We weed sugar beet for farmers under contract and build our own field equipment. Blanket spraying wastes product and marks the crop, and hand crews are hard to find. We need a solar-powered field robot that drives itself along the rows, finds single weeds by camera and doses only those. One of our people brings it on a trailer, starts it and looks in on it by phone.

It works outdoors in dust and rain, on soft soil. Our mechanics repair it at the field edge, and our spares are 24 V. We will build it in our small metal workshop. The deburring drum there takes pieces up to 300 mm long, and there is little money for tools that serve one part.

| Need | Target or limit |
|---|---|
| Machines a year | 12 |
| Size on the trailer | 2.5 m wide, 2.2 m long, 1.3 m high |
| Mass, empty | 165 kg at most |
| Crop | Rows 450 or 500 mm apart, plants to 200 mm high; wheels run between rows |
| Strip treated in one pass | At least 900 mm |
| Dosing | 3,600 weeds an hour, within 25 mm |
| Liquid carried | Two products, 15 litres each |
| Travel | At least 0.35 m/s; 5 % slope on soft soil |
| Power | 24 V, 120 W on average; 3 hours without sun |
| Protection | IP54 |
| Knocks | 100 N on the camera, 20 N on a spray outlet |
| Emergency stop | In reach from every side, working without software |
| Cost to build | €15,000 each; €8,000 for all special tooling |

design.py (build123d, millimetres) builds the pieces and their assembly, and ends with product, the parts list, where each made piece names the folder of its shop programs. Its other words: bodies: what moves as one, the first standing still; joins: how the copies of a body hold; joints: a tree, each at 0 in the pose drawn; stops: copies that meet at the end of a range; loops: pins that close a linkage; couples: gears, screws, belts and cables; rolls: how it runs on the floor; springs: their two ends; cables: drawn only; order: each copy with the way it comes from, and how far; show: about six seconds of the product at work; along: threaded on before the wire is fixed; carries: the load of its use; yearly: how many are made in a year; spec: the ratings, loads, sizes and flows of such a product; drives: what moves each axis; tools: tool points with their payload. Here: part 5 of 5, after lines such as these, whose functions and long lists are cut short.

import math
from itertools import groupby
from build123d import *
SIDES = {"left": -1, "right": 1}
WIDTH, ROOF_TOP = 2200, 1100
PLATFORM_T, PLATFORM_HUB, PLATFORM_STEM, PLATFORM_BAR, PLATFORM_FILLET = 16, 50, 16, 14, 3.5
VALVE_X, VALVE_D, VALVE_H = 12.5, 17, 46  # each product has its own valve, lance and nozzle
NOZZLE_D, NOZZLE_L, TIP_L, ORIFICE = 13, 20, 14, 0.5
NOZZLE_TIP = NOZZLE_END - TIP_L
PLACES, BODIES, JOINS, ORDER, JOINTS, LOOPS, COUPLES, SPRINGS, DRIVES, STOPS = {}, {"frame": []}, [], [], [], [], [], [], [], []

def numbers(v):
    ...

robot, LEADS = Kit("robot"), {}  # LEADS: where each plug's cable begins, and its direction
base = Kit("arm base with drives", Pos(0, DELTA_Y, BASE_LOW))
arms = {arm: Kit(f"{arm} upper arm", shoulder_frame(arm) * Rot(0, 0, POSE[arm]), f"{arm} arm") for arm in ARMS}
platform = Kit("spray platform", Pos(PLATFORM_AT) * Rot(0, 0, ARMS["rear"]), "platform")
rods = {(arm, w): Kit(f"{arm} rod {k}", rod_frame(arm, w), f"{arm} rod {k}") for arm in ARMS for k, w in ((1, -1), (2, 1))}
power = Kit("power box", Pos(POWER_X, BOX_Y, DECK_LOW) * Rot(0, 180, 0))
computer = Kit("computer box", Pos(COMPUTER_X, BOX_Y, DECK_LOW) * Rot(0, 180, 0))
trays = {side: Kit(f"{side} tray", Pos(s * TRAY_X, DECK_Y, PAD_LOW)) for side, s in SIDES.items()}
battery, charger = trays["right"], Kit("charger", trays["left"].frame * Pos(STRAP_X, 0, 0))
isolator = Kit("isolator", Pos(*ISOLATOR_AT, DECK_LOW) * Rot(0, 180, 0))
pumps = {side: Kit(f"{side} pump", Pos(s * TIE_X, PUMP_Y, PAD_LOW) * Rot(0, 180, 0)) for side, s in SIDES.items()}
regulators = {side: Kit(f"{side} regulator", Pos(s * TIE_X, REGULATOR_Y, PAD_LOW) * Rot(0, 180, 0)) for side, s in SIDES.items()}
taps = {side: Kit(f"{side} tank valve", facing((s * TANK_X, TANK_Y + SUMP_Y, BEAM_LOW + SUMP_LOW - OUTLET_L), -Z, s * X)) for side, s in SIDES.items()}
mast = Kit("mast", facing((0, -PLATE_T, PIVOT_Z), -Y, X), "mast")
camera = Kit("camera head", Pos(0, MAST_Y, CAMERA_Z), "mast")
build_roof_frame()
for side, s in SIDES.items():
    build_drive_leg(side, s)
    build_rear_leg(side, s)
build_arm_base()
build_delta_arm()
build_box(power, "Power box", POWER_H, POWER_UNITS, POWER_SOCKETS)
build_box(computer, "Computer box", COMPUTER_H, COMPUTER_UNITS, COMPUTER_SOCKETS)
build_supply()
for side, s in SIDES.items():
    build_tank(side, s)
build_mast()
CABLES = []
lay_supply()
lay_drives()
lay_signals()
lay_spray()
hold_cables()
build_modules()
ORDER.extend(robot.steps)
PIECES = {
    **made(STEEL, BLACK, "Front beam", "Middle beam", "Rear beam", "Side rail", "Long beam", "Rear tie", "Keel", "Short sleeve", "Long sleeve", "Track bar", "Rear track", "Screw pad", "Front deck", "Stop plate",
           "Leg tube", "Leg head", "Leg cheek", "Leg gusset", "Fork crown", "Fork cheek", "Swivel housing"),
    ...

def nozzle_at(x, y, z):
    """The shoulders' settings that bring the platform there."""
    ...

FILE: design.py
# Supply: two modules in series (54 V, 7 A; 75 V open in frost) -> charger (15 A, fused) -> battery (40 A, 80 A for 10 s) -> isolator -> fuse block.
#   Charger and battery have a plug each, and meet at the isolator's live terminal, so that it cuts off both. Each pole has two 30 A pins and 2 x 2.5 mm2.
# Drive rail, 25.6 V, 27 A rated and 52 A peak, 40 A fuse: contactor -> feed cable (4 x 2.5 mm2, CAN and stop line) -> bus board in the pod, with a surge clamp.
#   From there each drive board has its own 10 A fuse and lead (3 pins and 3 x 0.75 mm2 a pole: 3.5 A a pin at peak; CAN and stop line).
#   Each board: three half bridges (10 A peak; amplified shunt, and a comparator that trips them at 15 A), a brake output (0.4 A), Hall, encoder, index and home inputs.
#   Wheel motors and shoulder servos (5 A, 10 A peak in the phases): one hybrid cable each for phases, brake, Hall sensors and encoder, plugged on top of the arm's base.
#   Home sensors: one three-core cable each to their shoulder's board. The wheel boards' home sockets stay free.
# Control rail, 25.6 V, 3 A fuse: main board -> computer (0.4 A), two pumps (0.8 A each), two valves (0.1 A each), contactor coil (0.1 A).
#   The computer feeds camera, compass and receiver with 5 V; antenna and aerial have a coaxial cable each. A pump that doesn't reach its pressure reports an empty tank.
#   Main and drive boards have a TVS pair on the CAN lines at each plug. On the main board only the two pumps' leads share a plug and its pin-out; each other lead fits one socket.
# Stop circuit: all four mushroom buttons lie in series with the coil, the pumps, the valves and the stop line. Opened, it drops the drive rail, and on each drive board
#   a transistor cuts the brake's current and the upper switches, whatever the controller does. The operator's phone, or losing its link, drops the coil too.
# Spray, twice: tank -> valve with strainer -> pump (4 to 5 bar) -> accumulator -> regulator (3 bar) -> dosing valve -> tip: 0.05 mL in 20 ms, and 250 doses between two starts of the pump.
# Screws without a lock nut are set with medium thread locker, and nozzles, fittings and the pod's posts with thread sealant; these are not listed
product = {
    "name": "Solar weeding robot",
    "yearly": 12,
    "pieces": PIECES,
    "bodies": BODIES,
    "joins": JOINS,
    "joints": JOINTS,
    "loops": LOOPS,
    "couples": COUPLES,
    "stops": STOPS,
    "springs": SPRINGS,
    "drives": DRIVES,
    "tools": [{"on": "Spray tip-1", "at": numbers(platform.point(-VALVE_X, 0, NOZZLE_TIP)), "payload_kg": 0.2}],
    "rolls": {"along": [0, -1, 0], "wheels": [[f"{side} {wheel}", f"{tyre}-{k}"] for k, side in enumerate(SIDES, 1) for wheel, tyre in (("wheel", "Tyre"), ("caster wheel", "Caster tyre"))]},
    "cables": CABLES,
    "order": ORDER,
    "carries": [{"on": [f"Tank-{k}"], "newtons": 150} for k in (1, 2)],
    "show": [{"move": {"roll": 150 * k, **nozzle_at(*weed)}, "seconds": 1}
             for k, weed in enumerate([(-300, 520, 310), (-400, 620, 200), (0, 450, 420), (380, 560, 200), (150, 700, 400), (-60, 520, 170)], 1)],
    "spec": {"size": [WIDTH, None, None], "grams": 130000, "volts": 24, "watts": 120, "ip": 54,
             "loads": [{"on": "Camera housing-1", "newtons": 100, "way": [0, -1, 0]}, {"on": "Nozzle-1", "newtons": 20, "way": [0, 1, 0]}],
             "flows": [{"of": "water", "bar": 3, "in": numbers(platform.point(s * VALVE_X, 0, PLATFORM_T / 2 + VALVE_H - 12)), "out": numbers(platform.point(s * VALVE_X, 0, NOZZLE_TIP + 0.5)), "bore": ORIFICE} for s in (-1, 1)]},
}
